We keep getting asked by small assembly shops for a bench-top three-axis gantry robot, for screwdriving, dispensing and moving parts between trays. They want to bolt it down, plug it in and start. I expect 200 a year. Build cost should stay under about €4,500 without the control cabinet.

What it has to do: travel 600 mm front to back, 500 mm across and 200 mm vertically. It carries 15 kg including the tool, with the centre of gravity up to 80 mm out from the mounting face. Every axis runs at 500 mm/s and gets there in about 0.1 s. It should come back to a point within ±0.02 mm. It works inside a guard, so the whole robot, without the tool, has to stay within 1,200 mm wide, 1,300 mm deep and 550 mm high wherever the axes are. Keep it under 65 kg, because it goes onto the bench with a small hoist. The bench is flat and the customer drills it to our drawing. The cabinet runs on 230 V, stands apart and is somebody else's job. You give it sockets to plug into.

Some things I've been burned by before. If the power fails, the vertical axis must not drop. If an axis runs into its end at full speed, nothing but a cheap part may suffer. Greasing must not mean taking covers off, and a damaged cable must come out whole, with its plug on. These are dry indoor shops with ordinary dust, no coolant.

The designer's answer:

## What the numbers ask of each axis

500 mm/s in 0.1 s is 5 m/s². On X the bridge, the vertical axis and the payload come to about 48 kg. Screw and rotor add inertia, so I use the energy of each axis at full speed (estimates: X 11.3 J, Y 8.4 J, Z 5.3 J) and turn it into an equivalent mass, 2E/v².

| Axis | Equivalent mass | Force at 5 m/s² | Rated thrust | Peak thrust |
|---|---|---|---|---|
| X | 90 kg | 450 N | 694 N | 2,080 N |
| Y | 67 kg | 335 N | 694 N | 2,080 N |
| Z | 42 kg | 210 N + 158 N weight | 340 N | 1,020 N |

So X and Y take 400 W motors (1.27 N m) and Z takes 200 W (0.64 N m). Z exceeds its rating only for the 0.1 s in which it speeds up or slows down.

## Choices that shape the robot

| Choice | Taken | Rejected, and why |
|---|---|---|
| Drive | Ball screw, 10 mm lead | Toothed belt: 0.02 mm over 600 mm is 0.003% strain. A 30 N change in friction alone would need 4.5 mm² of steel cord. |
| Screw size | 16 mm | 12 mm: with a root of about 10 mm its whirling limit is 2,500 rpm, and the speed needs 3,000. |
| X drives | One side driven, one side guiding | Two driven sides: a fourth motor, screw and drive, which would eat into the cost aim and which the thrust doesn't need. |
| Bridge | One plate across the full span | Two separate uprights: two faces to align 760 mm apart. One plate carries the dowel holes for both sides. |
| Z motor | Folded beside the axis, with a belt | In line: the 385 mm axis, 33 mm more for a coupling, a 15 mm plate and the 134 mm motor make 567 mm, even if the axis reached down to the bench. The limit is 550. |

The 16 mm screw has a root of 12.5 mm and 776 mm between bearings on X: 15.1×10⁷ × 12.5 / 776² = 3,130 rpm, with the usual 20% margin included.

## Four modules from two sections

Each axis is a module: an extruded base with two rails, a carriage on four blocks, and a cover fixed at its ends. The carriage reaches out through two open side slots, so no moving bellows is needed. X, guide and Y share one 135 mm base section: 2.53 m per robot, about 500 m a year. That pays for the die. Z has a 102 mm section.

The X base is 614 travel + 126 carriage + 65 bearing housing + 20 end block + 35 bumpers = 860 mm. The X centres are 760 mm apart: 512 travel, the 102 mm Z module, 5.5 mm clearance on each side, and one base width.

## Keeping the bridge stiff and square

The beam plate stands on edge, 162 × 12.7 mm. Less its pockets, I is about 3.7×10⁶ mm⁴. With Z and payload at midspan (241 N), sag is 241 × 760³ / (48 × 69,000 × 3.7×10⁶) = 0.009 mm. Flat-wise the plate is weak, so the Y base is screwed to its face with twelve M6, the outermost over the saddles, and stiffens it fore and aft.

Driving one side makes the bridge want to yaw. With Z at the far end: (24.6 kg × 0.63 m + 23.3 kg × 0.38 m) × 5 m/s² = 122 N m. Two carriages share it over blocks 67 mm apart, which is about 455 N per block. Braking at peak thrust (2,080 / 90 = 23 m/s²) makes it 2.1 kN. The payload also hangs 300 mm ahead of the X carriages: even all 48 kg there, on one carriage, would add 48 × 9.81 × 0.3 / 0.067 / 2 = 1.1 kN per block. The same braking, with all of it 300 mm above the screw, would add 2.5 kN. That makes 5.7 kN at most, and size 15 blocks of this length carry over 10 kN static. On Z, the payload speeding upward pulls 15 × (9.81 + 5) = 222 N, 116 mm ahead of the screw. Over blocks 46 mm apart that gives 280 N per size 12 block, which carries over 2 kN. If Y and Z brake at peak thrust together, it is about 1.1 kN.

Two dowels in each saddle set the beam square to X. The guide base has no dowels: the bridge draws it parallel before its screws are tightened.

## Screws, bearings and the folded Z drive

Each screw is held at the motor end by a preloaded pair of 7001 angular contact bearings. The far end floats in a 6000 bearing, so warming up doesn't load the screw. The nut lies in a bore 0.4 mm larger than its body and is centred on the screw at assembly. X and Y motors drive through disc couplings. Z uses two 24-tooth pulleys, 1:1, 90 mm apart. Its motor has a 1.3 N m brake. Slider and payload put 158 N × 10 mm / 2π = 0.25 N m on it.

## When an axis runs into its end

Photo sensors trip 1 mm past the stroke. At peak thrust X then needs 0.5² × 90 / (2 × 2,080) = 5.4 mm to stop, and 6 mm are left before the bumpers. A drive that takes more than about 1 ms to react lets the carriage touch them. If the drive doesn't brake, two urethane bumpers take the blow, estimated at up to 4.7 kN. They sit 44 mm above the feet of the end block, whose screws are 14 mm from its edge: 4,700 × 44 / 14 / 2 = 7.4 kN per M5. Stainless M5 yields at 6.4 kN, so the sixteen foot screws of the large end blocks and bearing housings are class 12.9 (proof load 13.8 kN). Stainless would do for the four M5×20 of the Z motor, but one of those in a foot would yield, so they are class 12.9 too.

## Materials and processes at 200 a year

| Pieces | Material | Process, and what it asks |
|---|---|---|
| Bases, covers, carriages | 6063-T6 | Extruded, sawn and drilled. Bases and carriages have 0.5 mm of stock where rails and blocks seat, then milled. |
| Housings, end blocks, motor plates, saddles, adapter, beam plate, gussets | 6061-T6 | Milled from block, plate or bar |
| Pulleys | 6061-T6 | Turned, grooved, broached |
| End caps, chain trays | 5052-H32 | Laser-cut; trays bent |
| Belt guard and lid, flags | 304 | Laser-cut; guard bent and welded |
| Bearing retainers, spacers | C45 | Laser-cut; turned |
| Chain brackets | S235 | Laser-cut, bent, powder coated |

Bought: motors, rolled C7 screws with nuts, rails and blocks, bearings, couplings, belt, sensors, bumpers, drag chains, connectors and fasteners.

## Cables that come out whole

Nine sockets sit on a tray beside the X base: power M16, encoder M12 and sensors M8 for each axis. They go in from behind the panel, and the chain lids snap open, so a cable is changed with its plug on. The Y chain bends at 43 mm, 5.4 times the 8 mm power cable, so all moving cables are chain cable made for 5 diameters.

## Building and greasing it

1. Fit rails and blocks to each base, and sensors to the three driven ones.
2. Build carriage, screw and bearings aside as one spindle and lower it onto the blocks. Run the carriage to the far end and tighten the nut there. Then add the motor with its coupling or belt.
3. Bolt down the X base on its dowels, and set the guide base loosely beside it. Close both with their covers and caps, because the saddles will lie across the covers.
4. Set the bridge on, run it to both ends and tighten the guide base from below.
5. Add the Y module, the Z module, then chains and cables.

Grease nipples on the large blocks and all nuts look out through the side slots. The small Z blocks have none, so the Z rails are greased through the slots.

## Check against the brief

- **Travel 600 / 500 / 200 mm:** met, with 614 / 512 / 215 between bumpers.
- **15 kg, 80 mm out:** met for thrust and block load. Bearing life is still to be worked out.
- **500 mm/s:** met, 3,000 rpm × 10 mm, which is the motors' rated speed. The margin is thin: the X screw's whirling limit is only 4% higher.
- **0.1 s:** met; Z draws on peak torque.
- **±0.02 mm:** to be tested, above all with Z at the guide end, where the one-sided drive is weakest. Two things come first. The nuts are ordered without preload or a limit on play, which X and Y would show on reversing, so that must be specified. And 3 °C of warming lengthens 600 mm of screw by 0.02 mm, so the drift over a working day must be worked out and, if need be, corrected.
- **Space:** met: 1,031 wide, 1,138 deep with the bridge fully forward, 478 high.
- **65 kg:** first estimate 48 kg, piece by piece about 55 kg. To be weighed.
- **No drop without power:** missed. The motor's brake holds five times the load, but through the belt, so a broken belt would let Z fall. How far Z sinks before the brake closes is to be tested. The Z screw needs a power-off brake of its own that also closes when the belt breaks; the model that follows doesn't have it and can't be released without it. Still to be worked out are its size, its seat above the screw pulley, where 72 mm are free up to the 550 mm limit, and what tells it that the belt has broken: the motor's encoder doesn't see the screw, and the Z sensor cable has no free core.
- **Full-speed end stop:** to be tested.
- **Greasing, cable change, sockets for the cabinet:** met.
- **Dry shop dust:** to be tested. The slots are open; wipers and sealed bearings protect the running parts. Not for coolant.
- **€4,500:** not costed; the full parts list must be priced before release. One X drive, one shared base section, rolled screws and laser-cut sheet serve it.

design.py (build123d, millimetres) builds the pieces and their assembly, and ends with product, the parts list, where each made piece names the folder of its shop programs. Its other words: bodies: what moves as one, the first standing still; joins: how the copies of a body hold; joints: a tree, each at 0 in the pose drawn; stops: copies that meet at the end of a range; loops: pins that close a linkage; couples: gears, screws, belts and cables; cables: drawn only; order: each copy with the way it comes from, and how far; show: about six seconds of the product at work; stands: false if it is held, hung or bolted down; mounted: what a wall, door or bench holds; yearly: how many are made in a year; spec: the ratings, loads, sizes and flows of such a product; drives: what moves each axis; tools: tool points with their payload; unit: two parts of one bought reducer or screw; tolerances: datums, sizes and fits that matter, by piece. Part 1 of 3:

FILE: design.py
"""Three-axis ball screw gantry: two base modules (X), a cross beam (Y) and a vertical module (Z)."""
import math
from collections import defaultdict
from functools import cache
from types import SimpleNamespace as Sizes
from typing import NamedTuple

from build123d import *


# ---------------------------------------------------------------- sizes
# A module is drawn with x across it, y along it from the motor end, and z up from its underside.
PLATE, CAP, SHEET, THIN = 12.7, 4.76, 3.04, 1.21  # stock thicknesses
LEAD_IN = 0.5
BEND, CORNER = 4, 2  # trays and brackets: inside radius of a bend; radius of a corner
STOCK = 0.5  # left on the extrusions where they are milled

LARGE = Sizes(
    half=67.5, wall=4, wall_top=51, floor=4, channel=24, seat=30, deck=7, shoulder=2, web=2.5, column=49.5,
    side_grooves=[(13, 25, 0.8), (29, 30.6, 0.7)],
    top=87, cover_flat=35, cover_half=56, cover_edge=81, cover_lip=75, cap_shoulder=71, cover_screw=(4, 21, 10),
    rib_x=31, rib_under=71,  # under the cover
    wing_in=60, wing_out=73, wing_under=54, wing_top=89, shelf=68, body=58, belly=18.5, carriage=126,
    home=-68,  # the home sensor, from the far limit
    axis=44, rail_x=36, block_y=(-33.5, 33.5), sensor_z=30, flag=97, flag_y=-17, flag_z=49, flag_high=18,
    housing=65.7, chamber=38, ear=44, ear_top=42, post=30, tongue=22, keel=19,
    foot_screw=5, foot_y=(14, 52), motor_screws=(16.5, 19), drive_end=15, past_locknut=1, nut_screws=(45, 135, 225, 315),
    bumpers=[(-10, 74), (10, 74)], bumper=Sizes(d=16, short=15, long=20), clips=(200, 320, 440, 560),
    rail=Sizes(half=7.5, high=12.5, waist=2, pitch=60, screw=4, length=16, sunk=5.3),  # size 15 profile rail
    block=Sizes(half=17, under=4.5, top=24, length=56.8, steel=40, holes=(13, 13), thread=6, screw=12, sunk=7))
SMALL = Sizes(
    half=51, wall=3, wall_top=45, floor=5, channel=21.5, seat=14, deck=14, shoulder=1.5, rib=36,
    side_grooves=[(7, 9.5, 0.6), (21, 28, 0.6)],
    top=66, cover_flat=27, cover_half=39.5, cover_edge=61.5, cover_lip=57.5, cap_shoulder=45, cover_screw=(3, 13.5, 9),
    rib_x=23, rib_under=57,  # under the cover
    wing_in=43, wing_out=55, wing_under=46.5, wing_top=70, shelf=55, body=42.8, belly=15, carriage=90,
    home=50,  # from the top limit: Z homes upward, and its flag covers the home sensor until the top limit has tripped
    axis=34, rail_x=29, block_y=(-26, 20), sensor_z=5, flag=55, flag_y=-3, flag_z=33, flag_high=27,
    housing=33, chamber=30, ear=43, ear_top=45, post=22, tongue=20, keel=10,
    foot_screw=4, foot_y=(7, 25), motor_screws=(16, 16), drive_end=38, past_locknut=5, nut_screws=(0, 45, 135, 180),
    bumpers=[(-36, 38), (36, 38)], bumper=Sizes(d=12, short=10, long=18), clips=(150, 205, 260),
    rail=Sizes(half=6, high=8, waist=1, pitch=25, screw=3, length=10, sunk=4.5),  # size 12 miniature rail
    block=Sizes(half=13.5, under=3, top=13, length=34.7, steel=22, holes=(10, 7.5), thread=4, screw=25, sunk=6))
SIZE = {"large": LARGE, "small": SMALL}
COVER_WALL, COVER_RIB = 2.5, 2
SKIRT_UNDER, SKIRT_WALL, HUMP = 44, 4.5, (17, 82)  # large carriage; its hump meets the bumpers
CORE_HOLE, BELLY_DEEP = 22, 21.5  # extruded in the carriages
WING_SCREWS, TOOL_SCREWS = (20, 56.5), (23, 36)  # along a wing, each way from its middle
END_BLOCK, END_SCREW, END_PIN = 20, 14, 5.5
HIGH_TENSILE = "12.9"  # class of the M5 that hold the large end blocks and housings down against the bumpers: blackened alloy steel, 4.5 N m. The Z motor's M5x20 are the same, so that no weaker one can get in among them
PROUD, SPIGOT = 0.5, 2  # housing beyond the base; motor plate's pilot
CRUSH = 0.7  # the fixed bearings beyond their seat: a matched pair may be 0.5 narrow (ISO 492), and is still clamped
WINDOW = (12, 4, 36)  # over the coupling: half width, from, to
CAP_LOW, CAP_FOOT, CAP_HIGH, GUIDE_CAP_HIGH, Z_CAP_SCREWS = (56, 22), (55, 6.5), (26, 79.5), (16, 79.5), (16, 14)
FIXING_X, FIXING_SEAT, BENCH_FIXING, BEAM_FIXING, BASE_PINS = 56, 6, (100, 320), (100, 250, 375), 260  # screws and dowels about the middle of a base; the beam's outermost lie over the saddles
HOLLOW_EDGE = (11.5, 17.5)  # heights between which the hollow of a large base reaches out to its skin
Y_STANDOFFS = (17, 40)  # under the Y bumpers: at a stop the Z module is still 5.5 from the base beside it
GUIDE_STANDOFF = round(LARGE.housing - CRUSH + LARGE.bumper.short - END_BLOCK - LARGE.bumper.long)  # both ends of the bridge meet their rear stops together
SIDE_PITCH, SIDE_Z = 285, 34
Z_BACK_Y, Z_BACK_PITCH, Z_BRACKET_Y = 239.5, 50, (114.5, 139.5)  # threads in the back of the Z base

# Ball screw 1610: a 12 journal with M12 x 1, a 10 drive end, a 10 support journal with a DIN 6799 groove
SCREW_D, SCREW_LEAD, JOURNAL, END_D = 16, 10, 12, 10
BALL_CIRCLE, RACEWAY = 16.3, 3.8
NUT_D, NUT_BODY, FLANGE_D, FLANGE_FLATS, FLANGE, NUT_CIRCLE = 28, 47, 48, 40, 10, 38  # DIN 69051-5 form B
NUT_SEAT = NUT_D + 0.4  # in the carriage: the nut is centred on its screw, which takes up the guide blocks' height and width
NUT_HOLES, NUT_PORT = (0, 45, 135, 180, 225, 315), 157.5  # degrees; the flats lie at top and bottom, so that the M6 grease port looks out through a side slot
ELBOW, ELBOW_RISE = 8, 25  # the guide blocks' nipples stand out so far, and look up through the side slots at this angle
IN_LINE = 0.03  # position tolerance of the bores for nut and bearings
FIXED_OD, FREE_OD, BEARING, LIP_D = 28, 26, 8, 23  # bearings 7001 and 6000
SPACER, SPACER_D, LOCKNUT = 5, 17, 8
RETAINER, RETAINER_SCREWS = 40, 13.5  # it stands on the outer rings, clear of the housing: its screws take 1.2 N m
COUPLING_D, COUPLING, COUPLING_Y = 32, 34, 1
# Two bumpers of urethane 95 Shore A (40 MPa) at each end take an unbraked axis at 500 mm/s, with payload, screw and rotor:
# X 11.3 J in 5.3 of the 7.2 mm that are free, Y 8.4 J in 4.0 of 5.5, Z 5.3 J in 4.9 of 5.2.
X_STROKE, Y_STROKE, Z_STROKE, TRIP = 600, 500, 200, 1  # a limit sensor trips just beyond the stroke, 5 to 6 before the bumper
SENSOR_HALF, SENSOR_END, SENSOR_EARS, SENSOR_FOOT = 4.5, 12, 8, 2.5
SENSOR_SOCKET, SENSOR_PLUG = Sizes(half=4, long=6, high=4, deep=5), Sizes(half=3.5, long=6, high=3.6)
FLAG_SCREWS, FLAG_CLEAR = 10, 5
DISTRIBUTOR_AT = (-52, 38)  # M12 x 1.5 in the motor plate, where the three sensor leads of X or Y meet
LEAD_LANES = (-50.7, -48.1, -45.5)  # those leads lie on the deck beside the rail, below the guide blocks
SQUEEZE = 0.6  # each side of a cable grip
POWER_D, SIGNAL_D, SENSOR_D, LEAD_D, EARTH_D = 8, 6, 4.5, 2.5, 4.2  # cables
CONNECTOR = {"power": 16, "encoder": 12, "sensors": 8}  # threads of 1 mm pitch: each voltage has a size of its own
CODING = {"X": 90, "Y": 150, "Z": 240}  # on the panel, each axis has its second key at an angle of its own

# Servo flanges: 80 frame with a 70 pilot, 60 frame with a 50 pilot, both with a 14 x 30 shaft
SERVO = {400: Sizes(half=40, flange=8, pilot=70, circle=90, screw=6, seam=94, end=124, cap=(62, 22), plugs={"power": 70, "encoder": 108}),
         200: Sizes(half=30, flange=7, pilot=50, circle=70, screw=5, seam=90, end=134, cap=None, plugs={"power": 78, "encoder": 116})}
TIE_SCREWS = Sizes(x=34, z=21, head=8, high=5)  # on the rear shield of the 80 frame
SHAFT_D, SHAFT, PILOT, MOTOR_PLATE = 14, 30, 3, 15

# Z belt: HTD 5M, 24 teeth on both pulleys
BELT_CENTRES, BELT_WIDE, BELT_BACK, TEETH, TOOTH_PITCH, GROOVE_D, GROOVE_DEEP = 90, 15, 1.65, 24, 5, 3.2, 2.16
TIP_CUTTER, TIP_OUT = 5.556, 1.8  # it flares each groove; how far its centre stays outside the tips
PULLEY_OD = round(TEETH * TOOTH_PITCH / math.pi - 1.14, 2)
PULLEY_FACE, RIM_D, RIM, HUB_D, HUB, PULLEY_Y = 16.5, 42, 1.5, 28, 7, -15
KEYS = {END_D: (3, 1.8, 1.4), SHAFT_D: (5, 3, 2.3)}  # DIN 6885: width, depth in the shaft, depth in the hub
KEY_LONG, TENSION, NUT_POCKET = 18, 1.5, (15, 8.2, 4.5)
GUARD_LEFT, GUARD_DEEP, GUARD_HIGH, GUARD_BEND = 129, 67, 42.5, 3
GUARD_GAP, WELD_GAP, GUARD_HOLE = 0.3, 0.1, 3.8
GUARD_SCREWS, GUARD_SCREW_Y, GROMMET_D, GROMMET_AT, LEAD_HOLE = (23, 50.5), -7, 12, (-24, 42), (-41, 10, 10)

# The gantry
SPAN, X_LENGTH, Y_LENGTH, Z_LENGTH = 760, 860, 810, 385
X_AT, Y_AT, Z_AT = 300, 436, 216  # each carriage's middle from the motor end of its base
BEAM_HIGH, BEAM_SETBACK, BEAM_START = 162, 15, -36
BEAM_POCKET = (160, 94, 8.5)  # three, behind the Y base
GUSSET, GUSSET_X, GUSSET_DEEP, GUSSET_LAND, GUSSET_TOE = 15, 47.5, 98, 26, 22
GUSSET_SCREWS, GUSSET_FEET, BEAM_FEET = (12, 83, 154), (35, 80), 25
GUSSET_WINDOW = [(27, 47, 7), (73, 47, 7), (27, 136, 7)]
BEAM_PINS = 63  # two dowels in each saddle set the beam square to X
X_REAR = CAP + X_LENGTH
SADDLE_Y, SADDLE_TOP = X_REAR - X_AT, LARGE.wing_top + PLATE
BEAM_Y, BEAM_TOP = SADDLE_Y - LARGE.carriage / 2 + BEAM_SETBACK, SADDLE_TOP + BEAM_HIGH
BEAM_Z, Z_X = BEAM_TOP - LARGE.half, BEAM_START + Y_AT
Z_BACK, Z_TOP = BEAM_Y - LARGE.wing_top - PLATE, BEAM_Z + Z_BACK_Y

# Drag chains: closed links, 25 high inside
LINK, LINK_HIGH, LINK_WALL, LINK_LID, LINK_BEND, CHAIN_SCREWS = 45, 30, 5, 2.5, 66, (35, 12)
LINK_WIDE = {"X": 65, "Y": 50}
X_CHAIN_X, X_CHAIN_FIXED, X_CHAIN_END, X_CHAIN_RISE, X_LINKS = -112.5, 430, 545, 117, 14
Y_CHAIN_Y, Y_CHAIN_FIXED, Y_CHAIN_END, Y_CHAIN_RISE, Y_LINKS = 501, -16, 441, 86, 21
X_TRAY = Sizes(front=110, rear=920, floor=82, wide=105, high=42, panel=655, socket_z=24, socket_y=676, socket_pitch=26)
Y_TRAY = Sizes(left=-64, right=782, front=470, back=536, high=16, lip_from=-10, notch=10, screws=range(15, 736, 180))
X_SHELF, Y_SHELF = SHEET + LINK_HIGH / 2 + X_CHAIN_RISE - LINK_HIGH / 2, BEAM_TOP + SHEET + Y_CHAIN_RISE
X_BRACKET = Sizes(front=548, back=596, reach=90, high=32, screws=(558, 586), screw_z=22)
Y_BRACKET = Sizes(half=38, reach=112, drop=66)
SOCKETS = ["Y encoder", "Y power", "Y sensors", "Z power", "Z encoder", "Z sensors", "X sensors", "X power", "X encoder"]
CABLE_D = {"power": POWER_D, "encoder": SIGNAL_D, "sensors": SENSOR_D}
LANES = {"X": {name: 9 * k - 22.5 for k, name in enumerate(SOCKETS[:6])}, "Y": {"Z power": -12, "Z encoder": 0, "Z sensors": 12}}  # across each chain
EARTH_LANE, CABLE_GRIP = 7.5, (11.5, 23.5)  # the earth lead, inside the bend; a grip, from the pivot of an end bracket


def module(size, length, stroke, at, origin, across, up, standoffs=(0, 0)):
    s = SIZE[size]
    first = s.housing - CRUSH + standoffs[0] + s.bumper.short + s.carriage / 2
    last = length - END_BLOCK - (standoffs[1] + s.bumper.short if standoffs[1] else s.bumper.long) - s.carriage / 2
    limits = [round((first + last) / 2 + s.flag_y + k * (stroke / 2 + TRIP + s.flag / 2), 1) for k in (-1, 1)]
    home = limits[s.home < 0] + s.home
    rail = (round(s.housing + 6), length - END_BLOCK - 2)
    count = int((rail[1] - rail[0] - 12) // s.rail.pitch) + 1
    return Sizes(size=size, s=s, length=length, at=at, travel=(round(first - at, 2), round(last - at, 2)), rail=rail, standoffs=standoffs,
                 rail_holes=[sum(rail) / 2 + (k - (count - 1) / 2) * s.rail.pitch for k in range(count)],
                 sensors=(limits[0], home, limits[1]), place=Location(Plane(origin, across, up)))


MODULE = {"X": module("large", X_LENGTH, X_STROKE, X_AT, (0, X_REAR, 0), (-1, 0, 0), (0, 0, 1)),
          "Guide": module("large", X_LENGTH, X_STROKE, X_AT, (SPAN, X_REAR, 0), (-1, 0, 0), (0, 0, 1)),
          "Y": module("large", Y_LENGTH, Y_STROKE, Y_AT, (BEAM_START, BEAM_Y, BEAM_Z), (0, 0, -1), (0, -1, 0), Y_STANDOFFS),
          "Z": module("small", Z_LENGTH, Z_STROKE, Z_AT, (Z_X, Z_BACK, Z_TOP), (-1, 0, 0), (0, -1, 0))}

# ---------------------------------------------------------------- features
UP, DOWN, PLUS_X, MINUS_X, PLUS_Y, MINUS_Y = (0, 0, 1), (0, 0, -1), (1, 0, 0), (-1, 0, 0), (0, 1, 0), (0, -1, 0)
BOTH = (-1, 1)
PITCH = {3: 0.5, 4: 0.7, 5: 0.8, 6: 1, 8: 1.25, 12: 1.5}
TAP_DRILL = {3: 2.5, 4: 3.3, 5: 4.2, 6: 5, 8: 6.8, 12: 10.5}
CLEARANCE = {3: 3.4, 4: 4.5, 5: 5.5, 6: 6.6, 8: 9}
COUNTERBORE = {3: 6, 4: 8, 5: 9.5, 6: 11, 8: 14}
RUN_OUT, REAM_STOCK = 3, 0.2  # pitches drilled past a blind thread; what a reamer takes
PRESS, SLIP = -0.02, 0.02  # a dowel's hole in the piece that keeps it, and in the piece that goes on it
ON_FLOOR = (Align.CENTER, Align.CENTER, Align.MIN)


class Holes(NamedTuple):
    """Like holes: their mouths, the way they are drilled, and their depth at the full size."""
    kind: str
    d: float
    at: list
    into: tuple
    depth: float
    through: bool
    bore: tuple = (0, 0)
    sink: float = 0


def tapped(m, at, into, depth, through=False):
    return Holes("tap", m, at, into, depth, through)


def reamed(d, fit, at, into, depth, through=False):
    return Holes("ream", round(d + fit, 2), at, into, depth, through)


def plain(d, at, into, depth):
    return Holes("drill", d, at, into, depth, True)


def clear(m, at, into, depth, sunk=0, countersunk=False):
    return Holes("drill", CLEARANCE[m], at, into, depth, True, (COUNTERBORE[m], sunk), round(2.24 * m + 0.1, 1) * countersunk)


def drill(*sets):
    """Cuts sets of holes in the part that is being built."""
    for h in sets:
        r, past = h.d / 2, 0.2 * h.through
        mouth = h.sink / 2 or (r + 0.3 if h.kind == "ream" else r)
        side = [(h.bore[0] / 2, 0), (h.bore[0] / 2, h.bore[1]), (r, h.bore[1])] if h.bore[1] else [(mouth, 0), (r, mouth - r)][:1 + (mouth > r)]
        side.append((r, h.depth + past))
        if not h.through:
            core, more = (TAP_DRILL[h.d] / 2, RUN_OUT * PITCH[h.d]) if h.kind == "tap" else ((round(h.d) - REAM_STOCK) / 2, 1)
            side += [(core, h.depth), (core, h.depth + more)]
        tool = turned([(0, 0), *side, (0, side[-1][1])])
        with Locations(*[Plane(p, z_dir=h.into) for p in h.at]):
            add(tool, mode=Mode.SUBTRACT)


def rounded(corners):
    """The runs of a closed outline through corners (x, y) or (x, y, radius): lines (a, b) and arcs (a, middle, b)."""
    turns = []
    for before, corner, after in zip([corners[-1], *corners], corners, [*corners[1:], corners[0]]):
        p, radius = Vector(*corner[:2]), sum(corner[2:])
        a, b = (Vector(*before[:2]) - p).normalized(), (Vector(*after[:2]) - p).normalized()
        half = math.radians(a.get_angle(b)) / 2
        back, bulge = radius / math.tan(half), radius / math.sin(half) - radius
        turns.append((p + a * back, p + (a + b).normalized() * bulge, p + b * back) if radius else (p,))
    runs = []
    for turn, following in zip(turns, [*turns[1:], turns[0]]):
        runs += [turn] * (len(turn) == 3) + [(turn[-1], following[0])] * ((turn[-1] - following[0]).length > 1e-6)
    return runs


def outline(corners):
    with BuildSketch() as sketch:
        with BuildLine():
            for run in rounded(corners):
                ThreePointArc(*run) if len(run) == 3 else Line(*run)
        make_face()
    return sketch.sketch


def flipped(half):
    return [(-x, *rest) for x, *rest in reversed(half)]


def symmetric(half):
    return [*half, *flipped(half)]


def turned(corners):
    """A solid about z, from corners (radius, z)."""
    with BuildPart() as part:
        revolve(Plane.XZ * outline(corners), Axis.Z)
    return part.part


def lathed(corners, at=(0, 0), mode=Mode.ADD):
    """Revolves corners (radius, y) about the line along y through at (x, z)."""
    revolve(Pos(at[0], 0, at[1]) * outline(corners), Axis((at[0], 0, at[1]), PLUS_Y), mode=mode)


def along(corners, start, end, mode=Mode.ADD):
    """Extrudes a section (x, z) along y."""
    extrude(Plane.XZ.offset(-start) * outline(corners), end - start, dir=PLUS_Y, mode=mode)


def slab(x, y, z, mode=Mode.ADD):
    with Locations((min(x), min(y), min(z))):
        Box(abs(x[1] - x[0]), abs(y[1] - y[0]), abs(z[1] - z[0]), align=Align.MIN, mode=mode)


def rectangle(x, y, radius=0):
    return [(x[0], y[0], radius), (x[1], y[0], radius), (x[1], y[1], radius), (x[0], y[1], radius)]


def angle_section(leg, upright, t=SHEET, radius=BEND):
    """Bent sheet with its heel at the origin."""
    a, b = math.copysign(t, leg), math.copysign(t, upright)
    return [(0, 0, radius + t), (leg, 0), (leg, b), (a, b, radius), (a, upright), (0, upright)]


def square_of(half_x, half_z, x, y, z):
    return [(x + i * half_x, y, z + k * half_z) for i, k in ((-1, -1), (1, -1), (1, 1), (-1, 1))]


def rows(xs, ys, z):
    """A grid of points, row by row, to and fro."""
    return [(x, y, z) for k, x in enumerate(xs) for y in sorted(ys, reverse=k % 2 == 1)]


def on_circle(diameter, angles, y, z):
    """Points round the line along y at height z."""
    return [(diameter / 2 * math.cos(math.radians(a)), y, z + diameter / 2 * math.sin(math.radians(a))) for a in angles]


def each_way(values, middle=0):
    return sorted(middle + k * v for v in values for k in BOTH)


# ---------------------------------------------------------------- bases and covers
def base_section(s):
    """The extrusion: outline and hollows."""
    inner, pad = s.half - s.wall, s.seat + STOCK
    side = [(s.half, -STOCK, 0.5)]
    for low, high, deep in s.side_grooves:
        side += [(s.half, low), (s.half - deep, low + deep), (s.half - deep, high - deep), (s.half, high)]
    side += [(s.half, s.wall_top, 1), (inner, s.wall_top, 1), (inner, s.sensor_z, 0.4)]
    heel, toe = s.rail_x - s.rail.half - STOCK, s.rail_x + s.rail.half + STOCK
    side += [(toe + STOCK, s.seat), (toe, pad)] if s is LARGE else [(s.rib, s.floor, 0.4), (s.rib, pad)]
    side += [(heel + 2 * STOCK, pad), (heel + 2 * STOCK, s.seat + s.shoulder), (s.channel, s.seat + s.shoulder, 0.5), (s.channel, s.floor, 2)]
    if s is SMALL:
        return symmetric(side), []
    web, roof, skin = s.channel + s.web, s.seat - s.deck, inner - 0.5
    low, high = HOLLOW_EDGE
    hollow = [(web, s.web, 2), (s.column, s.web, 2), (s.column, low, 1), (skin, low, 2), (skin, high, 2), (s.column, high, 1), (s.column, roof, 2), (web, roof, 2)]
    return symmetric(side), [hollow, flipped(hollow)]


def rail_seats(s):
    """From and to across each seat: the master rail lies against its shoulder, the other is set to it."""
    heel, toe = s.rail_x - s.rail.half, s.rail_x + s.rail.half + 2 * STOCK
    return [(heel, toe), (-toe, STOCK - heel)]


def base_holes(name):
    m = MODULE[name]
    s, length, feet = m.s, m.length, each_way([m.s.rail_x])
    near = ([END_SCREW], []) if name == "Guide" else (s.foot_y, [sum(s.foot_y) / 2, length - END_PIN])
    holes = {"rail": tapped(s.rail.screw, rows(feet, m.rail_holes, s.seat), DOWN, s.deck, True),
             "foot": tapped(s.foot_screw, rows(feet, [*near[0], length - END_SCREW], s.seat), DOWN, s.deck, True)}
    if name != "Guide":
        holes["foot pin"] = reamed(4, PRESS, rows(feet, near[1], s.seat), DOWN, s.deck, True)
        ears = [y + k * SENSOR_EARS for y in m.sensors for k in BOTH]
        holes["sensor"] = tapped(3, rows([sensor_x(s)], ears, s.sensor_z), DOWN, 5, s is SMALL)
    if name in ("X", "Guide"):  # the bench's screws come from below, so the robot is bolted down closed
        holes["bench"] = tapped(6, rows(each_way([FIXING_X]), each_way(BENCH_FIXING, length / 2), 0), UP, HOLLOW_EDGE[0], True)
    if name == "Y":
        holes["fixing"] = clear(6, rows(each_way([FIXING_X]), each_way(BEAM_FIXING, length / 2), s.seat), DOWN, s.seat, s.seat - FIXING_SEAT)
    if s is LARGE:
        holes["cap"] = tapped(5, [(x, length, z) for x, z in cap_screws(name)[1]], MINUS_Y, 9)
    if name == "Guide":
        holes["rear cap"] = tapped(5, [(-x, 0, z) for x, z in cap_screws(name)[1]], PLUS_Y, 9)
    if name == "X":
        for side, k in (("tray", 1), ("side", -1)):
            holes[side] = tapped(4, [(k * s.half, length / 2 + n * SIDE_PITCH, SIDE_Z) for n in (-1, 0, 1)], (-k, 0, 0), s.wall, True)
    if name in ("X", "Y"):
        holes["back pin"] = reamed(5, SLIP, [(0, length / 2 - BASE_PINS, 0)], UP, s.floor, True)
    if name == "Z":
        holes["back"] = tapped(5, rows(feet, [*Z_BRACKET_Y, *each_way([Z_BACK_PITCH], Z_BACK_Y)], s.seat), DOWN, s.deck, True)
        holes["back pin"] = reamed(5, PRESS, rows(feet, [Z_BACK_Y], s.seat), DOWN, s.deck, True)
    return holes


def pin_slot(name):
    """In the floor of the X and the Y base, for the second dowel of the bench or the beam plate"""
    r, y = (5 + SLIP) / 2, MODULE[name].length / 2 + BASE_PINS
    return rectangle((-r, r), (y - 4, y + 4), r)


def sensor_x(s):
    return -round(s.body + THIN / 2, 1)


def base(name):
    m = MODULE[name]
    s, (section, hollows) = m.s, base_section(m.s)
    with BuildPart() as part:
        along(section, 0, m.length)
        for hollow in hollows:
            along(hollow, 0, m.length, Mode.SUBTRACT)
        slab((-s.half, s.half), (0, m.length), (-STOCK, 0), Mode.SUBTRACT)
        for seat in rail_seats(s):
            slab(seat, (0, m.length), (s.seat, s.wall_top), Mode.SUBTRACT)
        for end in ((0, m.rail[0]), (m.rail[1], m.length)):
            slab((-s.rail_x, s.rail_x), end, (s.seat, s.wall_top), Mode.SUBTRACT)
        if name in ("X", "Y"):
            extrude(outline(pin_slot(name)), s.floor, dir=UP, mode=Mode.SUBTRACT)
        drill(*base_holes(name).values())
    return part.part


def make_x_base():
    return base("X")


def make_guide_base():
    return base("Guide")


def make_y_base():
    return base("Y")


def make_z_base():
    return base("Z")


def cover_section(s):
    lip, under, rib = s.cover_half - COVER_WALL, s.top - COVER_WALL, s.rib_x + COVER_RIB
    return symmetric([(s.cover_flat, s.top, 4), (s.cover_half, s.cover_edge, 1.5), (s.cover_half, s.cover_lip, 0.6), (lip, s.cover_lip, 0.6),
                      (lip, s.cover_edge - COVER_WALL + 0.5, 1), (s.cover_flat - 0.5, under, 2),
                      (rib, under, 0.2), (rib, s.rib_under, 0.6), (s.rib_x, s.rib_under, 0.6), (s.rib_x, under, 0.5)])


def cover_holes(name):
    m = MODULE[name]
    screw, x, y = m.s.cover_screw
    return {"cover": clear(screw, rows((-x, x), (y, m.length - y), m.s.top), DOWN, COVER_WALL)}


def cover(name):
    with BuildPart() as part:
        along(cover_section(MODULE[name].s), 0, MODULE[name].length)
        drill(*cover_holes(name).values())
    return part.part


def make_x_cover():
    return cover("X")


def make_y_cover():
    return cover("Y")


def make_z_cover():
    return cover("Z")


def cap_outline(s):
    return symmetric([(s.half, 0, 3), (s.half, s.cap_shoulder, 4), (s.cover_half, s.cover_lip - 0.5, 3.5), (s.cover_half, s.cover_edge, 1.5), (s.cover_flat, s.top, 4)])


def cap_screws(name):
    """Where a cap's M4 screws go into the end block, and its M5 screws into the base."""
    if name == "Z":
        return [(x, z) for x, _, z in square_of(*Z_CAP_SCREWS, 0, 0, SMALL.axis)], []
    if name == "Guide":
        return symmetric([GUIDE_CAP_HIGH]), [CAP_LOW, *symmetric([CAP_FOOT])]
    return symmetric([CAP_HIGH]), symmetric([CAP_LOW])


def cap_holes(name):
    return {m: clear(m, [(x, CAP, z) for x, z in at], MINUS_Y, CAP) for m, at in zip((4, 5), cap_screws(name)) if at}


def cap(name):
    with BuildPart() as part:
        along(cap_outline(MODULE[name].s), 0, CAP)
        drill(*cap_holes(name).values())
    return part.part


def make_end_cap():
    return cap("X")


def make_guide_cap():
    return cap("Guide")


def make_z_end_cap():
    return cap("Z")


# ---------------------------------------------------------------- carriages
def carriage_section(s):
    """The extrusion, with stock on the wings and the block seats."""
    seat, keel = s.seat + s.block.top - STOCK, s.axis - BELLY_DEEP
    half = [(s.belly + STOCK * 2, keel, 1), (s.belly + STOCK * 2, seat)]
    if s is LARGE:
        half += [(s.body - SKIRT_WALL, seat), (s.body - SKIRT_WALL, SKIRT_UNDER, 0.5), (s.body, SKIRT_UNDER, 0.5)]
    else:
        half += [(s.body, seat)]
    half += [(s.body, s.wing_under, 0.5), (s.wing_out, s.wing_under, 0.5), (s.wing_out, s.wing_top + STOCK, 0.5), (s.wing_in, s.wing_top + STOCK, 0.5), (s.wing_in, s.shelf, 0.6)]
    if s is LARGE:
        half += [(HUMP[0], s.shelf, 1), (*HUMP, 2)]
    return symmetric(half)


def block_seats(s):
    """From and to across each seat: the blocks of the master rail lie against the belly."""
    edge, far = s.rail_x - s.block.half, s.body - SKIRT_WALL if s is LARGE else s.body + 1
    return [(edge, far), (-far, -s.belly)]


def carriage_holes(size):
    s = SIZE[size]
    wings = each_way([(s.wing_in + s.wing_out) / 2])
    xs, ys = each_way(each_way(s.block.holes[:1], s.rail_x)), [y for middle in s.block_y for y in each_way(s.block.holes[1:], middle)]
    return {"block": clear(s.rail.screw, rows(xs, ys, s.shelf), DOWN, s.shelf - s.seat - s.block.top, s.block.sunk),
            "wing": tapped(5, rows(wings, each_way(WING_SCREWS if s is LARGE else TOOL_SCREWS), s.wing_top), DOWN, 10),
            "wing pin": reamed(5, PRESS, rows(wings, [0], s.wing_top), DOWN, 8),
            "nut": tapped(5, on_circle(NUT_CIRCLE, s.nut_screws, s.carriage / 2, s.axis), MINUS_Y, 11.5),
            "flag": tapped(3, [(-s.body, y, s.flag_z) for y in each_way([FLAG_SCREWS], s.flag_y)], PLUS_X, SKIRT_WALL if s is LARGE else 5, s is LARGE)}


def carriage(size):
    s = SIZE[size]
    end, bore = s.carriage / 2, NUT_SEAT / 2
    with BuildPart() as part:
        along(carriage_section(s), -end, end)
        slab((-s.wing_out, s.wing_out), (-end, end), (s.wing_top, s.wing_top + STOCK), Mode.SUBTRACT)
        for seat in block_seats(s):
            slab(seat, (-end, end), (0, s.seat + s.block.top), Mode.SUBTRACT)
        lathed([(0, -end), (CORE_HOLE / 2, -end), (CORE_HOLE / 2, end - NUT_BODY - 1), (bore, end - NUT_BODY - 1), (bore, end - LEAD_IN), (bore + LEAD_IN, end), (0, end)],
               (0, s.axis), Mode.SUBTRACT)
        drill(*carriage_holes(size).values())
    return part.part


def make_carriage():
    return carriage("large")


def make_z_carriage():
    return carriage("small")


def flag_outline(s):
    low = s.sensor_z + FLAG_CLEAR - s.flag_z
    return rectangle((-s.flag / 2, s.flag / 2), (low, low + s.flag_high), 1.5)


def flag_holes():
    return {"flag": clear(3, rows(each_way([FLAG_SCREWS]), [0], THIN), DOWN, THIN)}


def flag(s):
    with BuildPart() as part:
        extrude(outline(flag_outline(s)), THIN, dir=UP)
        drill(*flag_holes().values())
    return part.part


def make_flag():
    return flag(LARGE)


def make_z_flag():
    return flag(SMALL)


# ---------------------------------------------------------------- bearing housings and end blocks
def block_section(s):
    return symmetric([(s.tongue, s.keel), (s.tongue, s.seat), (s.ear, s.seat), (s.ear, s.ear_top), (s.post, s.ear_top), (s.post, s.top - COVER_WALL)])


def cover_threads(s, y):
    screw, x, _ = s.cover_screw
    return tapped(screw, rows((-x, x), [y], s.top - COVER_WALL), DOWN, 7)


def housing_holes(size):
    s = SIZE[size]
    feet, face = each_way([s.rail_x]), s.housing - CRUSH
    return {"foot": clear(s.foot_screw, rows(feet, s.foot_y, s.ear_top), DOWN, s.ear_top - s.seat),
            "foot pin": reamed(4, SLIP, rows(feet, [sum(s.foot_y) / 2], s.seat), UP, 7),
            "cover": cover_threads(s, s.cover_screw[2]),
            "retainer": tapped(4, square_of(RETAINER_SCREWS, RETAINER_SCREWS, 0, face, s.axis), MINUS_Y, 8.5),
            "bumper": tapped(4, [(x, face, z) for x, z in s.bumpers], MINUS_Y, 8.5),
            "motor plate": tapped(5, square_of(*s.motor_screws, 0, -PROUD, s.axis), PLUS_Y, 12)}


def window_outline():
    return rectangle((-WINDOW[0], WINDOW[0]), WINDOW[1:], 7)


def housing(size):
    s = SIZE[size]
    face, seat, lip = s.housing - CRUSH, s.housing - 2 * BEARING, s.housing - 2 * BEARING - SPACER
    room, bore = s.chamber / 2, FIXED_OD / 2
    with BuildPart() as part:
        along(block_section(s), -PROUD, face)
        lathed([(0, -PROUD), (room + LEAD_IN, -PROUD), (room, LEAD_IN - PROUD), (room, lip), (LIP_D / 2, lip), (LIP_D / 2, seat), (bore, seat),
                (bore, face - LEAD_IN), (bore + LEAD_IN, face), (0, face)], (0, s.axis), Mode.SUBTRACT)
        if s is LARGE:
            extrude(Plane.XY.offset(s.axis) * outline(window_outline()), s.top, dir=UP, mode=Mode.SUBTRACT)
        drill(*housing_holes(size).values())
    return part.part


def make_bearing_housing():
    return housing("large")


def make_z_bearing_housing():
    return housing("small")


def end_block_holes(name):
    s = MODULE[name].s
    feet = each_way([s.rail_x])
    holes = {"foot": clear(s.foot_screw, rows(feet, [-END_SCREW], s.ear_top), DOWN, s.ear_top - s.seat),
             "cover": cover_threads(s, -s.cover_screw[2]),
             "cap": tapped(4, [(x, 0, z) for x, z in cap_screws(name)[0]], MINUS_Y, 6.5),
             "bumper": tapped(4, [(x, -END_BLOCK, z) for x, z in s.bumpers], PLUS_Y, 8.5)}
    if name != "Guide":
        holes["foot pin"] = reamed(4, SLIP, rows(feet, [-END_PIN], s.seat), UP, 7)
    return holes


def end_block(name):
    s, bore = MODULE[name].s, FREE_OD / 2
    with BuildPart() as part:
        along(block_section(s), -END_BLOCK, 0)
        if name != "Guide":
            lathed([(0, -END_BLOCK), (bore + LEAD_IN, -END_BLOCK), (bore, LEAD_IN - END_BLOCK), (bore, 0), (0, 0)], (0, s.axis), Mode.SUBTRACT)
        drill(*end_block_holes(name).values())
    return part.part


def make_support_block():
    return end_block("X")


def make_z_support_block():
    return end_block("Z")


def make_guide_end_block():
    return end_block("Guide")


def retainer_outline():
    return rectangle((-RETAINER / 2, RETAINER / 2), (-RETAINER / 2, RETAINER / 2), 4)


def retainer_holes():
    return {"screw": clear(4, square_of(RETAINER_SCREWS, RETAINER_SCREWS, 0, CAP, 0), MINUS_Y, CAP, countersunk=True),
            "middle": plain(LIP_D, [(0, CAP, 0)], MINUS_Y, CAP)}


def make_bearing_retainer():
    with BuildPart() as part:
        along(retainer_outline(), 0, CAP)
        drill(*retainer_holes().values())
    return part.part


SPACER_BORE, SPACER_EDGE = JOURNAL + 0.03, 0.3


def make_bearing_spacer():
    with BuildPart() as part:
        Cylinder(SPACER_D / 2, SPACER, align=ON_FLOOR)
        Cylinder(SPACER_BORE / 2, SPACER, align=ON_FLOOR, mode=Mode.SUBTRACT)
        chamfer(part.edges().filter_by(GeomType.CIRCLE), SPACER_EDGE)
    return part.part


# ---------------------------------------------------------------- motor plates, pulleys and belt guard
SPIGOT_PLAY, PILOT_PLAY, PILOT_SEAT, PLATE_HOLE, Z_PLATE_HOLE = 0.04, 0.04, PILOT + 0.5, 33, 24


def flange_screws(watts):
    return round(SERVO[watts].circle / 2 / math.sqrt(2), 2)


def spigot(s):
    r = (s.chamber - SPIGOT_PLAY) / 2
    lathed([(0, 0), (r, 0), (r, SPIGOT - LEAD_IN), (r - LEAD_IN, SPIGOT), (0, SPIGOT)], (0, s.axis))


def motor_plate_holes():
    s, half = LARGE, flange_screws(400)
    return {"housing": clear(5, square_of(*s.motor_screws, 0, PILOT_SEAT - MOTOR_PLATE, s.axis), PLUS_Y, MOTOR_PLATE - PILOT_SEAT, 5.5),
            "motor": tapped(6, square_of(half, half, 0, -MOTOR_PLATE, s.axis), PLUS_Y, MOTOR_PLATE, True),
            "distributor": tapped(12, [(DISTRIBUTOR_AT[0], -MOTOR_PLATE, DISTRIBUTOR_AT[1])], PLUS_Y, MOTOR_PLATE, True)}


def make_motor_plate():
    pilot, floor = (SERVO[400].pilot + PILOT_PLAY) / 2, PILOT_SEAT - MOTOR_PLATE
    with BuildPart() as part:
        along(cap_outline(LARGE), -MOTOR_PLATE, 0)
        spigot(LARGE)
        lathed([(0, -MOTOR_PLATE), (pilot + LEAD_IN, -MOTOR_PLATE), (pilot, LEAD_IN - MOTOR_PLATE), (pilot, floor), (PLATE_HOLE / 2, floor), (PLATE_HOLE / 2, SPIGOT), (0, SPIGOT)],
               (0, LARGE.axis), Mode.SUBTRACT)
        drill(*motor_plate_holes().values())
    return part.part


Z_PLATE_X = (THIN + GUARD_GAP - SMALL.half, GUARD_LEFT - THIN - GUARD_GAP)
LID_X = (THIN + WELD_GAP - SMALL.half, GUARD_LEFT - THIN - WELD_GAP)
Z_PLATE_Z = (THIN + 0.5, GUARD_DEEP - THIN - 0.5)


def slot(x, z, long, wide):
    return rectangle((x - long / 2, x + long / 2), (z - wide / 2, z + wide / 2), wide / 2)


def z_plate_outline():
    return rectangle(Z_PLATE_X, Z_PLATE_Z, GUARD_BEND + 1)


def z_plate_openings():
    """The motor's pilot slot, its screws' slots, and the pockets of their nuts."""
    pilot, corners = SERVO[200].pilot + 0.2, square_of(flange_screws(200), flange_screws(200), BELT_CENTRES, 0, SMALL.axis)
    long, wide, _ = NUT_POCKET
    return (slot(BELT_CENTRES, SMALL.axis, pilot + 2 * TENSION, pilot), [slot(x, z, CLEARANCE[5] + 2 * TENSION, CLEARANCE[5]) for x, _, z in corners],
            [rectangle((x - long / 2, x + long / 2), (z - wide / 2, z + wide / 2), 2.1) for x, _, z in corners])


def z_motor_plate_holes():
    ends = [[(x, GUARD_SCREW_Y + PROUD, z) for z in GUARD_SCREWS] for x in Z_PLATE_X]
    return {"housing": clear(5, square_of(*SMALL.motor_screws, 0, -PLATE, SMALL.axis), PLUS_Y, PLATE, 5.5),
            "leads": plain(LEAD_HOLE[2], [(LEAD_HOLE[0], -PLATE, LEAD_HOLE[1])], PLUS_Y, PLATE),
            "guard right": tapped(3, ends[0], PLUS_X, 6), "guard left": tapped(3, ends[1], MINUS_X, 6)}


def make_z_motor_plate():
    pilot, slots, pockets = z_plate_openings()
    with BuildPart() as part:
        along(z_plate_outline(), -PLATE, 0)
        spigot(SMALL)
        lathed(rectangle((0, Z_PLATE_HOLE / 2), (-PLATE, SPIGOT)), (0, SMALL.axis), Mode.SUBTRACT)
        for opening in (pilot, *slots):
            along(opening, -PLATE, 0, Mode.SUBTRACT)
        for pocket in pockets:
            along(pocket, -PLATE, NUT_POCKET[2] - PLATE, Mode.SUBTRACT)
        drill(*z_motor_plate_holes().values())
    return part.part


GROOVE_CIRCLE = PULLEY_OD - 2 * GROOVE_DEEP + GROOVE_D
PULLEY = PULLEY_FACE + RIM + HUB


def pulley_holes(bore):
    return {"set screw": tapped(4, [(0, HUB_D / 2, PULLEY - HUB / 2)], MINUS_Y, (HUB_D - bore) / 2 + 0.5, True)}


def pulley(bore):
    """Teeth from z = 0, then one rim and the hub: the two pulleys face opposite ways, and so guide the belt between them."""
    r, (key, _, deep) = bore / 2, KEYS[bore]
    with BuildPart() as part:
        Cylinder(PULLEY_OD / 2, PULLEY_FACE, align=ON_FLOOR)
        with PolarLocations(GROOVE_CIRCLE / 2, TEETH):
            Cylinder(GROOVE_D / 2, PULLEY_FACE, align=ON_FLOOR, mode=Mode.SUBTRACT)
        with PolarLocations(PULLEY_OD / 2 + TIP_OUT, TEETH):
            Cylinder(TIP_CUTTER / 2, PULLEY_FACE, align=ON_FLOOR, mode=Mode.SUBTRACT)
        add(turned([(0, PULLEY_FACE), (RIM_D / 2, PULLEY_FACE), (RIM_D / 2, PULLEY - HUB), (HUB_D / 2, PULLEY - HUB), (HUB_D / 2, PULLEY - LEAD_IN), (HUB_D / 2 - LEAD_IN, PULLEY), (0, PULLEY)]))
        add(turned([(0, 0), (r + LEAD_IN, 0), (r, LEAD_IN), (r, PULLEY - LEAD_IN), (r + LEAD_IN, PULLEY), (0, PULLEY)]), mode=Mode.SUBTRACT)
        slab((0, r + deep), (-key / 2, key / 2), (0, PULLEY), Mode.SUBTRACT)
        drill(*pulley_holes(bore).values())
    return part.part


def make_motor_pulley():
    return pulley(SHAFT_D)


def make_screw_pulley():
    return pulley(END_D)


def guard_holes():
    return {"right": plain(GUARD_HOLE, [(-SMALL.half, GUARD_SCREW_Y, z) for z in GUARD_SCREWS], PLUS_X, THIN),
            "left": plain(GUARD_HOLE, [(GUARD_LEFT, GUARD_SCREW_Y, z) for z in GUARD_SCREWS], MINUS_X, THIN),
            "grommet": plain(GROMMET_D, [(-SMALL.half, *GROMMET_AT)], PLUS_X, THIN)}


def make_belt_guard():
    right, left, front, r = -SMALL.half, GUARD_LEFT, GUARD_DEEP, GUARD_BEND
    with BuildPart() as part:
        along([(right, 0), (right, front, r + THIN), (left, front, r + THIN), (left, 0), (left - THIN, 0), (left - THIN, front - THIN, r),
               (right + THIN, front - THIN, r), (right + THIN, 0)], -GUARD_HIGH, 0)
        drill(*guard_holes().values())
    return part.part


LID_FRONT = GUARD_DEEP - THIN - WELD_GAP


def make_belt_guard_lid():
    """The guard's top and back, welded into its band."""
    with BuildPart() as part:
        extrude(Plane.YZ.offset(LID_X[0]) * outline(angle_section(GUARD_HIGH, LID_FRONT, THIN, THIN)), LID_X[1] - LID_X[0], dir=PLUS_X)
        fillet(part.edges().filter_by(Axis.Y).group_by(Axis.Z)[-1], GUARD_BEND)
    return part.part


# ---------------------------------------------------------------- the bridge
def wing_plate_outline():
    return rectangle((-LARGE.wing_out, LARGE.wing_out), (-LARGE.carriage / 2, LARGE.carriage / 2), 1)


def wing_plate_holes(ys):
    wings = each_way([(LARGE.wing_in + LARGE.wing_out) / 2])
    return {"wing": clear(5, rows(wings, each_way(ys), PLATE), DOWN, PLATE, 5.5), "wing pin": reamed(5, SLIP, rows(wings, [0], PLATE), DOWN, PLATE, True)}


def saddle_holes():
    front = BEAM_Y - SADDLE_Y
    under = rows(each_way([BEAM_FEET]), [front + PLATE / 2], 0) + rows(each_way([GUSSET_X]), [front + PLATE + y for y in GUSSET_FEET], 0)
    return {**wing_plate_holes(WING_SCREWS), "bridge": clear(6, under, UP, PLATE, 6.5),
            "beam pin": reamed(5, SLIP, rows(each_way([BEAM_PINS]), [front + PLATE / 2], PLATE), DOWN, PLATE, True)}


def adapter_holes():
    return {**wing_plate_holes(WING_SCREWS[1:]), "Z base": clear(5, rows(each_way([Z_BACK_PITCH]), each_way([SMALL.rail_x]), 0), UP, PLATE, 5.5),
            "Z pin": reamed(5, SLIP, rows([0], each_way([SMALL.rail_x]), PLATE), DOWN, PLATE, True)}


def wing_plate(holes):
    with BuildPart() as part:
        extrude(outline(wing_plate_outline()), PLATE, dir=UP)
        drill(*holes.values())
    return part.part


def make_saddle():
    return wing_plate(saddle_holes())


def make_adapter_plate():
    return wing_plate(adapter_holes())


def beam_plate_outline():
    return rectangle((-LARGE.wing_out, SPAN + LARGE.wing_out), (0, BEAM_HIGH), 0.5)


def beam_plate_holes():
    middle, axis = BEAM_START + Y_LENGTH / 2, BEAM_HIGH - LARGE.half
    face = lambda xs, zs: [(x, 0, z) for x, z, _ in rows(xs, zs, 0)]
    return {"gusset": clear(8, face(each_way([GUSSET_X]) + each_way([GUSSET_X], SPAN), GUSSET_SCREWS), PLUS_Y, PLATE, 8.5),
            "Y base": tapped(6, face(each_way(BEAM_FIXING, middle), each_way([FIXING_X], axis)), PLUS_Y, PLATE, True),
            "Y pin": reamed(5, PRESS, face(each_way([BASE_PINS], middle), [axis]), PLUS_Y, PLATE, True),
            "saddle": tapped(6, [(x, PLATE / 2, 0) for x in each_way([BEAM_FEET]) + each_way([BEAM_FEET], SPAN)], UP, 16),
            "saddle pin": reamed(5, PRESS, [(x + k * BEAM_PINS, PLATE / 2, 0) for k in BOTH for x in (0, SPAN)], UP, 8),
            "tray": tapped(3, [(x, PLATE / 2, BEAM_HIGH) for x in Y_TRAY.screws], DOWN, 8)}


def beam_pockets():
    long, high, _ = BEAM_POCKET
    x, z = BEAM_START + Y_LENGTH / 2, BEAM_HIGH - LARGE.half
    return [rectangle((x + k * (long + 10) - long / 2, x + k * (long + 10) + long / 2), (z - high / 2, z + high / 2), 12) for k in (-1, 0, 1)]


def make_beam_plate():
    with BuildPart() as part:
        along(beam_plate_outline(), 0, PLATE)
        for pocket in beam_pockets():
            along(pocket, 0, BEAM_POCKET[2], Mode.SUBTRACT)
        drill(*beam_plate_holes().values())
    return part.part


def gusset_outline():
    return [(0, 0), (GUSSET_DEEP, 0), (GUSSET_DEEP, GUSSET_TOE, 2), (GUSSET_LAND, BEAM_HIGH, 2), (0, BEAM_HIGH)]


def gusset_holes():
    bracket = [(y - BEAM_Y - PLATE, X_SHELF - SHEET + X_BRACKET.screw_z - SADDLE_TOP, GUSSET) for y in X_BRACKET.screws]
    return {"beam plate": tapped(8, [(0, y, GUSSET / 2) for y in GUSSET_SCREWS], PLUS_X, 18),
            "saddle": tapped(6, [(x, 0, GUSSET / 2) for x in GUSSET_FEET], PLUS_Y, 16),
            "bracket": tapped(5, bracket, DOWN, GUSSET, True)}


def make_gusset():
    with BuildPart() as part:
        extrude(outline(gusset_outline()), GUSSET, dir=UP)
        extrude(outline(GUSSET_WINDOW), GUSSET, dir=UP, mode=Mode.SUBTRACT)
        drill(*gusset_holes().values())
    return part.part


# ---------------------------------------------------------------- chain trays and brackets
BEND_ZONE = BEND + SHEET
STUD_HOLE = 4  # self-clinching M4 studs
# One earth conductor to a stud. The tray's second stud is the machine's earth point, for the lead from the cabinet
EARTH_STUDS = {"tray": [(-72, 640, 0), (-85, 896, 0)], "X": [(-16, 34, 0), (-16, 14, 0)], "Y": [(0, 35, -SHEET)]}


def sheet_corners(part):
    return [edge for edge in part.edges().filter_by(GeomType.LINE) if abs(edge.length - SHEET) < 0.001]


def socket_y(k):
    return X_TRAY.socket_y + k * X_TRAY.socket_pitch


def x_tray_holes():
    t = X_TRAY
    holes = {"base": clear(4, [(-SHEET, X_REAR - y, z) for _, y, z in base_holes("X")["tray"].at], PLUS_X, SHEET),
             "chain": plain(STUD_HOLE, rows(each_way(CHAIN_SCREWS[1:], X_CHAIN_X + LARGE.half), [X_CHAIN_FIXED + CHAIN_SCREWS[0]], 0), UP, SHEET),
             "earth": plain(STUD_HOLE, EARTH_STUDS["tray"], UP, SHEET)}
    for kind, d in CONNECTOR.items():
        holes[kind] = plain(d + 0.3, [(-t.wide, socket_y(k), t.socket_z) for k, name in enumerate(SOCKETS) if name.endswith(kind)], PLUS_X, SHEET)
    return holes


def make_x_chain_tray():
    """Its inner wall is screwed to the X base; the rear of its outer wall is the socket panel"""
    t = X_TRAY
    with BuildPart() as part:
        along([(0, t.high), (0, 0, BEND_ZONE), (-t.wide, 0, BEND_ZONE), (-t.wide, t.high), (SHEET - t.wide, t.high), (SHEET - t.wide, SHEET, BEND),
               (-SHEET, SHEET, BEND), (-SHEET, t.high)], t.front, t.rear)
        slab((-t.wide, -t.floor), (t.front, t.panel), (0, t.high), Mode.SUBTRACT)
        fillet(sheet_corners(part), CORNER)
        drill(*x_tray_holes().values())
    return part.part


def y_tray_holes():
    back = Y_TRAY.back
    return {"beam plate": clear(3, rows(Y_TRAY.screws, [BEAM_Y + PLATE / 2 - back], SHEET), DOWN, SHEET, countersunk=True),
            "chain": plain(STUD_HOLE, rows([Y_CHAIN_FIXED - CHAIN_SCREWS[0]], each_way(CHAIN_SCREWS[1:], Y_CHAIN_Y - back), 0), UP, SHEET)}


def make_y_chain_tray():
    t = Y_TRAY
    with BuildPart() as part:
        extrude(Plane.YZ.offset(t.left) * outline(angle_section(t.front - t.back, t.high)), t.right - t.left, dir=PLUS_X)
        slab((t.left, t.lip_from), (-t.notch, 0), (0, t.high), Mode.SUBTRACT)  # the cables pass here
        fillet(sheet_corners(part), CORNER)
        drill(*y_tray_holes().values())
    return part.part


GUSSET_FACE = -GUSSET_X - GUSSET / 2

def x_bracket_holes():
    b = X_BRACKET
    return {"gusset": clear(5, [(-SHEET, y - b.front, b.screw_z) for y in b.screws], PLUS_X, SHEET),
            "chain": plain(STUD_HOLE, rows(each_way(CHAIN_SCREWS[1:], X_CHAIN_X - GUSSET_FACE), [X_CHAIN_END + CHAIN_SCREWS[0] - b.front], 0), UP, SHEET),
            "earth": plain(STUD_HOLE, EARTH_STUDS["X"], UP, SHEET)}


def make_x_chain_bracket():
    b = X_BRACKET
    with BuildPart() as part:
        along(angle_section(-b.reach, b.high), 0, b.back - b.front)
        fillet(sheet_corners(part), CORNER)
        drill(*x_bracket_holes().values())
    return part.part


def y_bracket_holes():
    return {"Z base": clear(5, [(x, SHEET, Z_TOP - y - Y_SHELF) for x, y, _ in rows(each_way([SMALL.rail_x]), Z_BRACKET_Y, 0)], MINUS_Y, SHEET),
            "chain": plain(STUD_HOLE, rows([Y_CHAIN_END - CHAIN_SCREWS[0] - Z_X], each_way(CHAIN_SCREWS[1:], Y_CHAIN_Y - Z_BACK), -SHEET), UP, SHEET),
            "earth": plain(STUD_HOLE, EARTH_STUDS["Y"], UP, SHEET)}


def make_y_chain_bracket():
    b = Y_BRACKET
    with BuildPart() as part:
        extrude(Plane.YZ.offset(-b.half) * outline(angle_section(b.reach, -b.drop)), 2 * b.half, dir=PLUS_X)
        fillet(sheet_corners(part), CORNER)
        drill(*y_bracket_holes().values())
    return part.part


# ---------------------------------------------------------------- bought parts
HEADS = {"ISO4762": {3: (5.5, 3, 2.5), 4: (7, 4, 3), 5: (8.5, 5, 4), 6: (10, 6, 5), 8: (13, 8, 6)},  # diameter, height, key
         "ISO7380": {3: (5.7, 1.65, 2), 4: (7.6, 2.2, 2.5), 5: (9.5, 2.75, 3)}, "ISO10642": {3: (6.72, 1.86, 2), 4: (8.96, 2.48, 2.5)},
         "ISO4026": {4: (4, 0, 2)}}


@cache
def make_screw(standard, m, length):
    (head, high, key), r, tip = HEADS[standard][m], m / 2, min(0.12 * m, 0.6)
    top = high if standard in ("ISO4762", "ISO7380") else 0
    crown = {"ISO4762": [(r, 0), (head / 2, 0), (head / 2, 0.9 * high), (0.45 * head, high)],
             "ISO7380": [(r, 0), (head / 2, 0), (head / 2, 0.15 * high), (0.39 * head, 0.72 * high, 0.3 * head), (0.2 * head, high)],
             "ISO10642": [(r, -high), (head / 2, 0)], "ISO4026": [(r, 0)]}[standard]
    with BuildPart() as part:
        add(turned([(0, -length), (r - tip, -length), (r, tip - length), *crown, (0, top)]))
        with BuildSketch(Plane.XY.offset(top)):
            RegularPolygon(key / 2, 6, major_radius=False)
        extrude(amount=-0.55 * (high or m), mode=Mode.SUBTRACT)
    return part.part


@cache
def make_dowel(d, length):
    return turned([(0, 0), (0.4 * d, 0), (d / 2, 0.1 * d), (d / 2, length - 0.1 * d), (0.4 * d, length), (0, length)])


@cache
def make_diamond_pin(d, length, sunk):
    """Relieved along x where it stands out."""
    with BuildPart() as part:
        add(make_dowel(d, length))
        for k in BOTH:
            relief = [(k * 0.15 * d, -d / 2), (k * d, -d / 2), (k * d, d / 2), (k * 0.15 * d, d / 2), (k * 0.38 * d, 0)]
            extrude(Plane.XY.offset(sunk) * outline(relief), length, dir=UP, mode=Mode.SUBTRACT)
    return part.part


def rail_section(r, play=0.0):
    half, high = r.half + play, r.high + play
    return symmetric([(half, 0), (half, 0.4 * r.high - play), (half - r.waist, 0.52 * r.high - play), (half - r.waist, 0.66 * r.high), (half, 0.78 * r.high),
                      (half, high - r.waist / 2), (half - r.waist / 2, high)])


def rail_holes(name):
    m = MODULE[name]
    r = m.s.rail
    return Holes("drill", CLEARANCE[r.screw], rows([0], m.rail_holes, r.high), DOWN, r.high, True, (COUNTERBORE[r.screw] - 0.2, r.sunk))


@cache
def make_rail(name):
    with BuildPart() as part:
        along(rail_section(MODULE[name].s.rail), *MODULE[name].rail)
        drill(rail_holes(name))
    return part.part


def block_threads(s):
    b = s.block
    return [Holes("drill", s.rail.screw, rows(each_way(b.holes[:1]), each_way(b.holes[1:]), b.top), DOWN, b.thread, True),
            *[Holes("drill", 4, [(0, b.length / 2, b.top - 5.5)], MINUS_Y, 5, True)] * (s is LARGE)]


@cache
def make_guide_block(size):
    s = SIZE[size]
    b = s.block
    with BuildPart() as part:
        along(rectangle((-b.half, b.half), (b.under, b.top)), -b.steel / 2, b.steel / 2)
        along(rectangle((0.4 - b.half, b.half - 0.4), (b.under + 0.2, b.top - 0.6), 2), -b.length / 2, b.length / 2)  # ball returns and wipers
        along(rail_section(s.rail, 0.02), -b.length / 2, b.length / 2, Mode.SUBTRACT)
        drill(*block_threads(s))
    return part.part


def fixed_journal(s):
    return 2 * SPACER + 2 * BEARING + LOCKNUT + s.past_locknut


def threaded_length(name):
    m = MODULE[name]
    return m.length - END_BLOCK + 2 - m.s.housing - SPACER


def key_seat(d, y):
    wide, deep, _ = KEYS[d]
    extrude(Plane.YZ.offset(d / 2 - deep) * outline(slot(y, 0, KEY_LONG, wide)), deep, dir=PLUS_X, mode=Mode.SUBTRACT)


Z_KEY_Y, MOTOR_KEY_Y = -27, -19  # middles of the keys, along the Z module


def raceway_turn():
    with BuildPart() as part:
        with BuildLine():
            Helix(SCREW_LEAD, SCREW_LEAD, BALL_CIRCLE / 2)
        with BuildSketch(Plane.XZ), Locations((BALL_CIRCLE / 2, 0)):
            RegularPolygon(RACEWAY / 2, 4)  # the flanks of the gothic arch are straight
        sweep(is_frenet=True)
    return part.part


@cache
def make_ball_screw(name):
    """From the shoulder at the fixed end."""
    s, long = MODULE[name].s, threaded_length(name)
    journal = fixed_journal(s)
    tip, clip, r = -journal - s.drive_end, long + BEARING, END_D / 2
    with BuildPart() as part:
        lathed([(0, tip), (r - LEAD_IN, tip), (r, tip + LEAD_IN), (r, -journal), (JOURNAL / 2 - LEAD_IN, -journal), (JOURNAL / 2, LEAD_IN - journal),
                (JOURNAL / 2, 0), (SCREW_D / 2, 0), (SCREW_D / 2, long - 0.6), (SCREW_D / 2 - 0.6, long), (r, long), (r, clip), (4, clip), (4, clip + 1.05), (r, clip + 1.05),
                (r, clip + 3 - LEAD_IN), (r - LEAD_IN, clip + 3), (0, clip + 3)])
        turn = raceway_turn()
        with Locations(*[Plane((0, y, 0), UP, PLUS_Y) for y in range(SPACER, round(long) + 2, SCREW_LEAD)]):
            add(turn, mode=Mode.SUBTRACT)
        if name == "Z":
            key_seat(END_D, Z_KEY_Y - s.housing - SPACER)
    return part.part


def flange_holes(angles):
    return clear(5, on_circle(NUT_CIRCLE, angles, FLANGE, 0), MINUS_Y, FLANGE)


def grease_port():
    return Holes("drill", 6, on_circle(FLANGE_D, [NUT_PORT], FLANGE / 2, 0), on_circle(2, [NUT_PORT + 180], 0, 0)[0], 7, True)


@cache
def make_ball_nut():
    bore, body = SCREW_D / 2 + 0.03, NUT_D / 2 - 0.01
    with BuildPart() as part:
        lathed([(bore, -NUT_BODY), (body - 1, -NUT_BODY), (body, 1 - NUT_BODY), (body, 0), (FLANGE_D / 2, 0), (FLANGE_D / 2, FLANGE), (bore, FLANGE)])
        slab((-FLANGE_D, FLANGE_D), (-NUT_BODY, FLANGE), (-FLANGE_FLATS / 2, FLANGE_FLATS / 2), Mode.INTERSECT)
        drill(flange_holes(NUT_HOLES), grease_port())
    return part.part


@cache
def make_ring(inside, outside):
    return turned(rectangle((inside / 2, outside / 2), (0, BEARING), 0.3))  # balls, cage and seals are left out


@cache
def make_locknut():
    with BuildPart() as part:
        add(turned([(JOURNAL / 2, 0), (SPACER_D / 2, 0), (SPACER_D / 2, 2), (11, 2), (11, LOCKNUT), (JOURNAL / 2, LOCKNUT)]))
        with BuildSketch():
            RegularPolygon(17 / 2, 6, major_radius=False)
        extrude(amount=LOCKNUT, mode=Mode.INTERSECT)
    return part.part


@cache
def make_e_clip():
    with BuildPart() as part:
        add(turned(rectangle((4, 8), (0, 1))))
        extrude(outline([(0, -3.4), (3, -3.4), (9, -5), (9, 5), (3, 3.4), (0, 3.4)]), 1, dir=UP, mode=Mode.SUBTRACT)
    return part.part
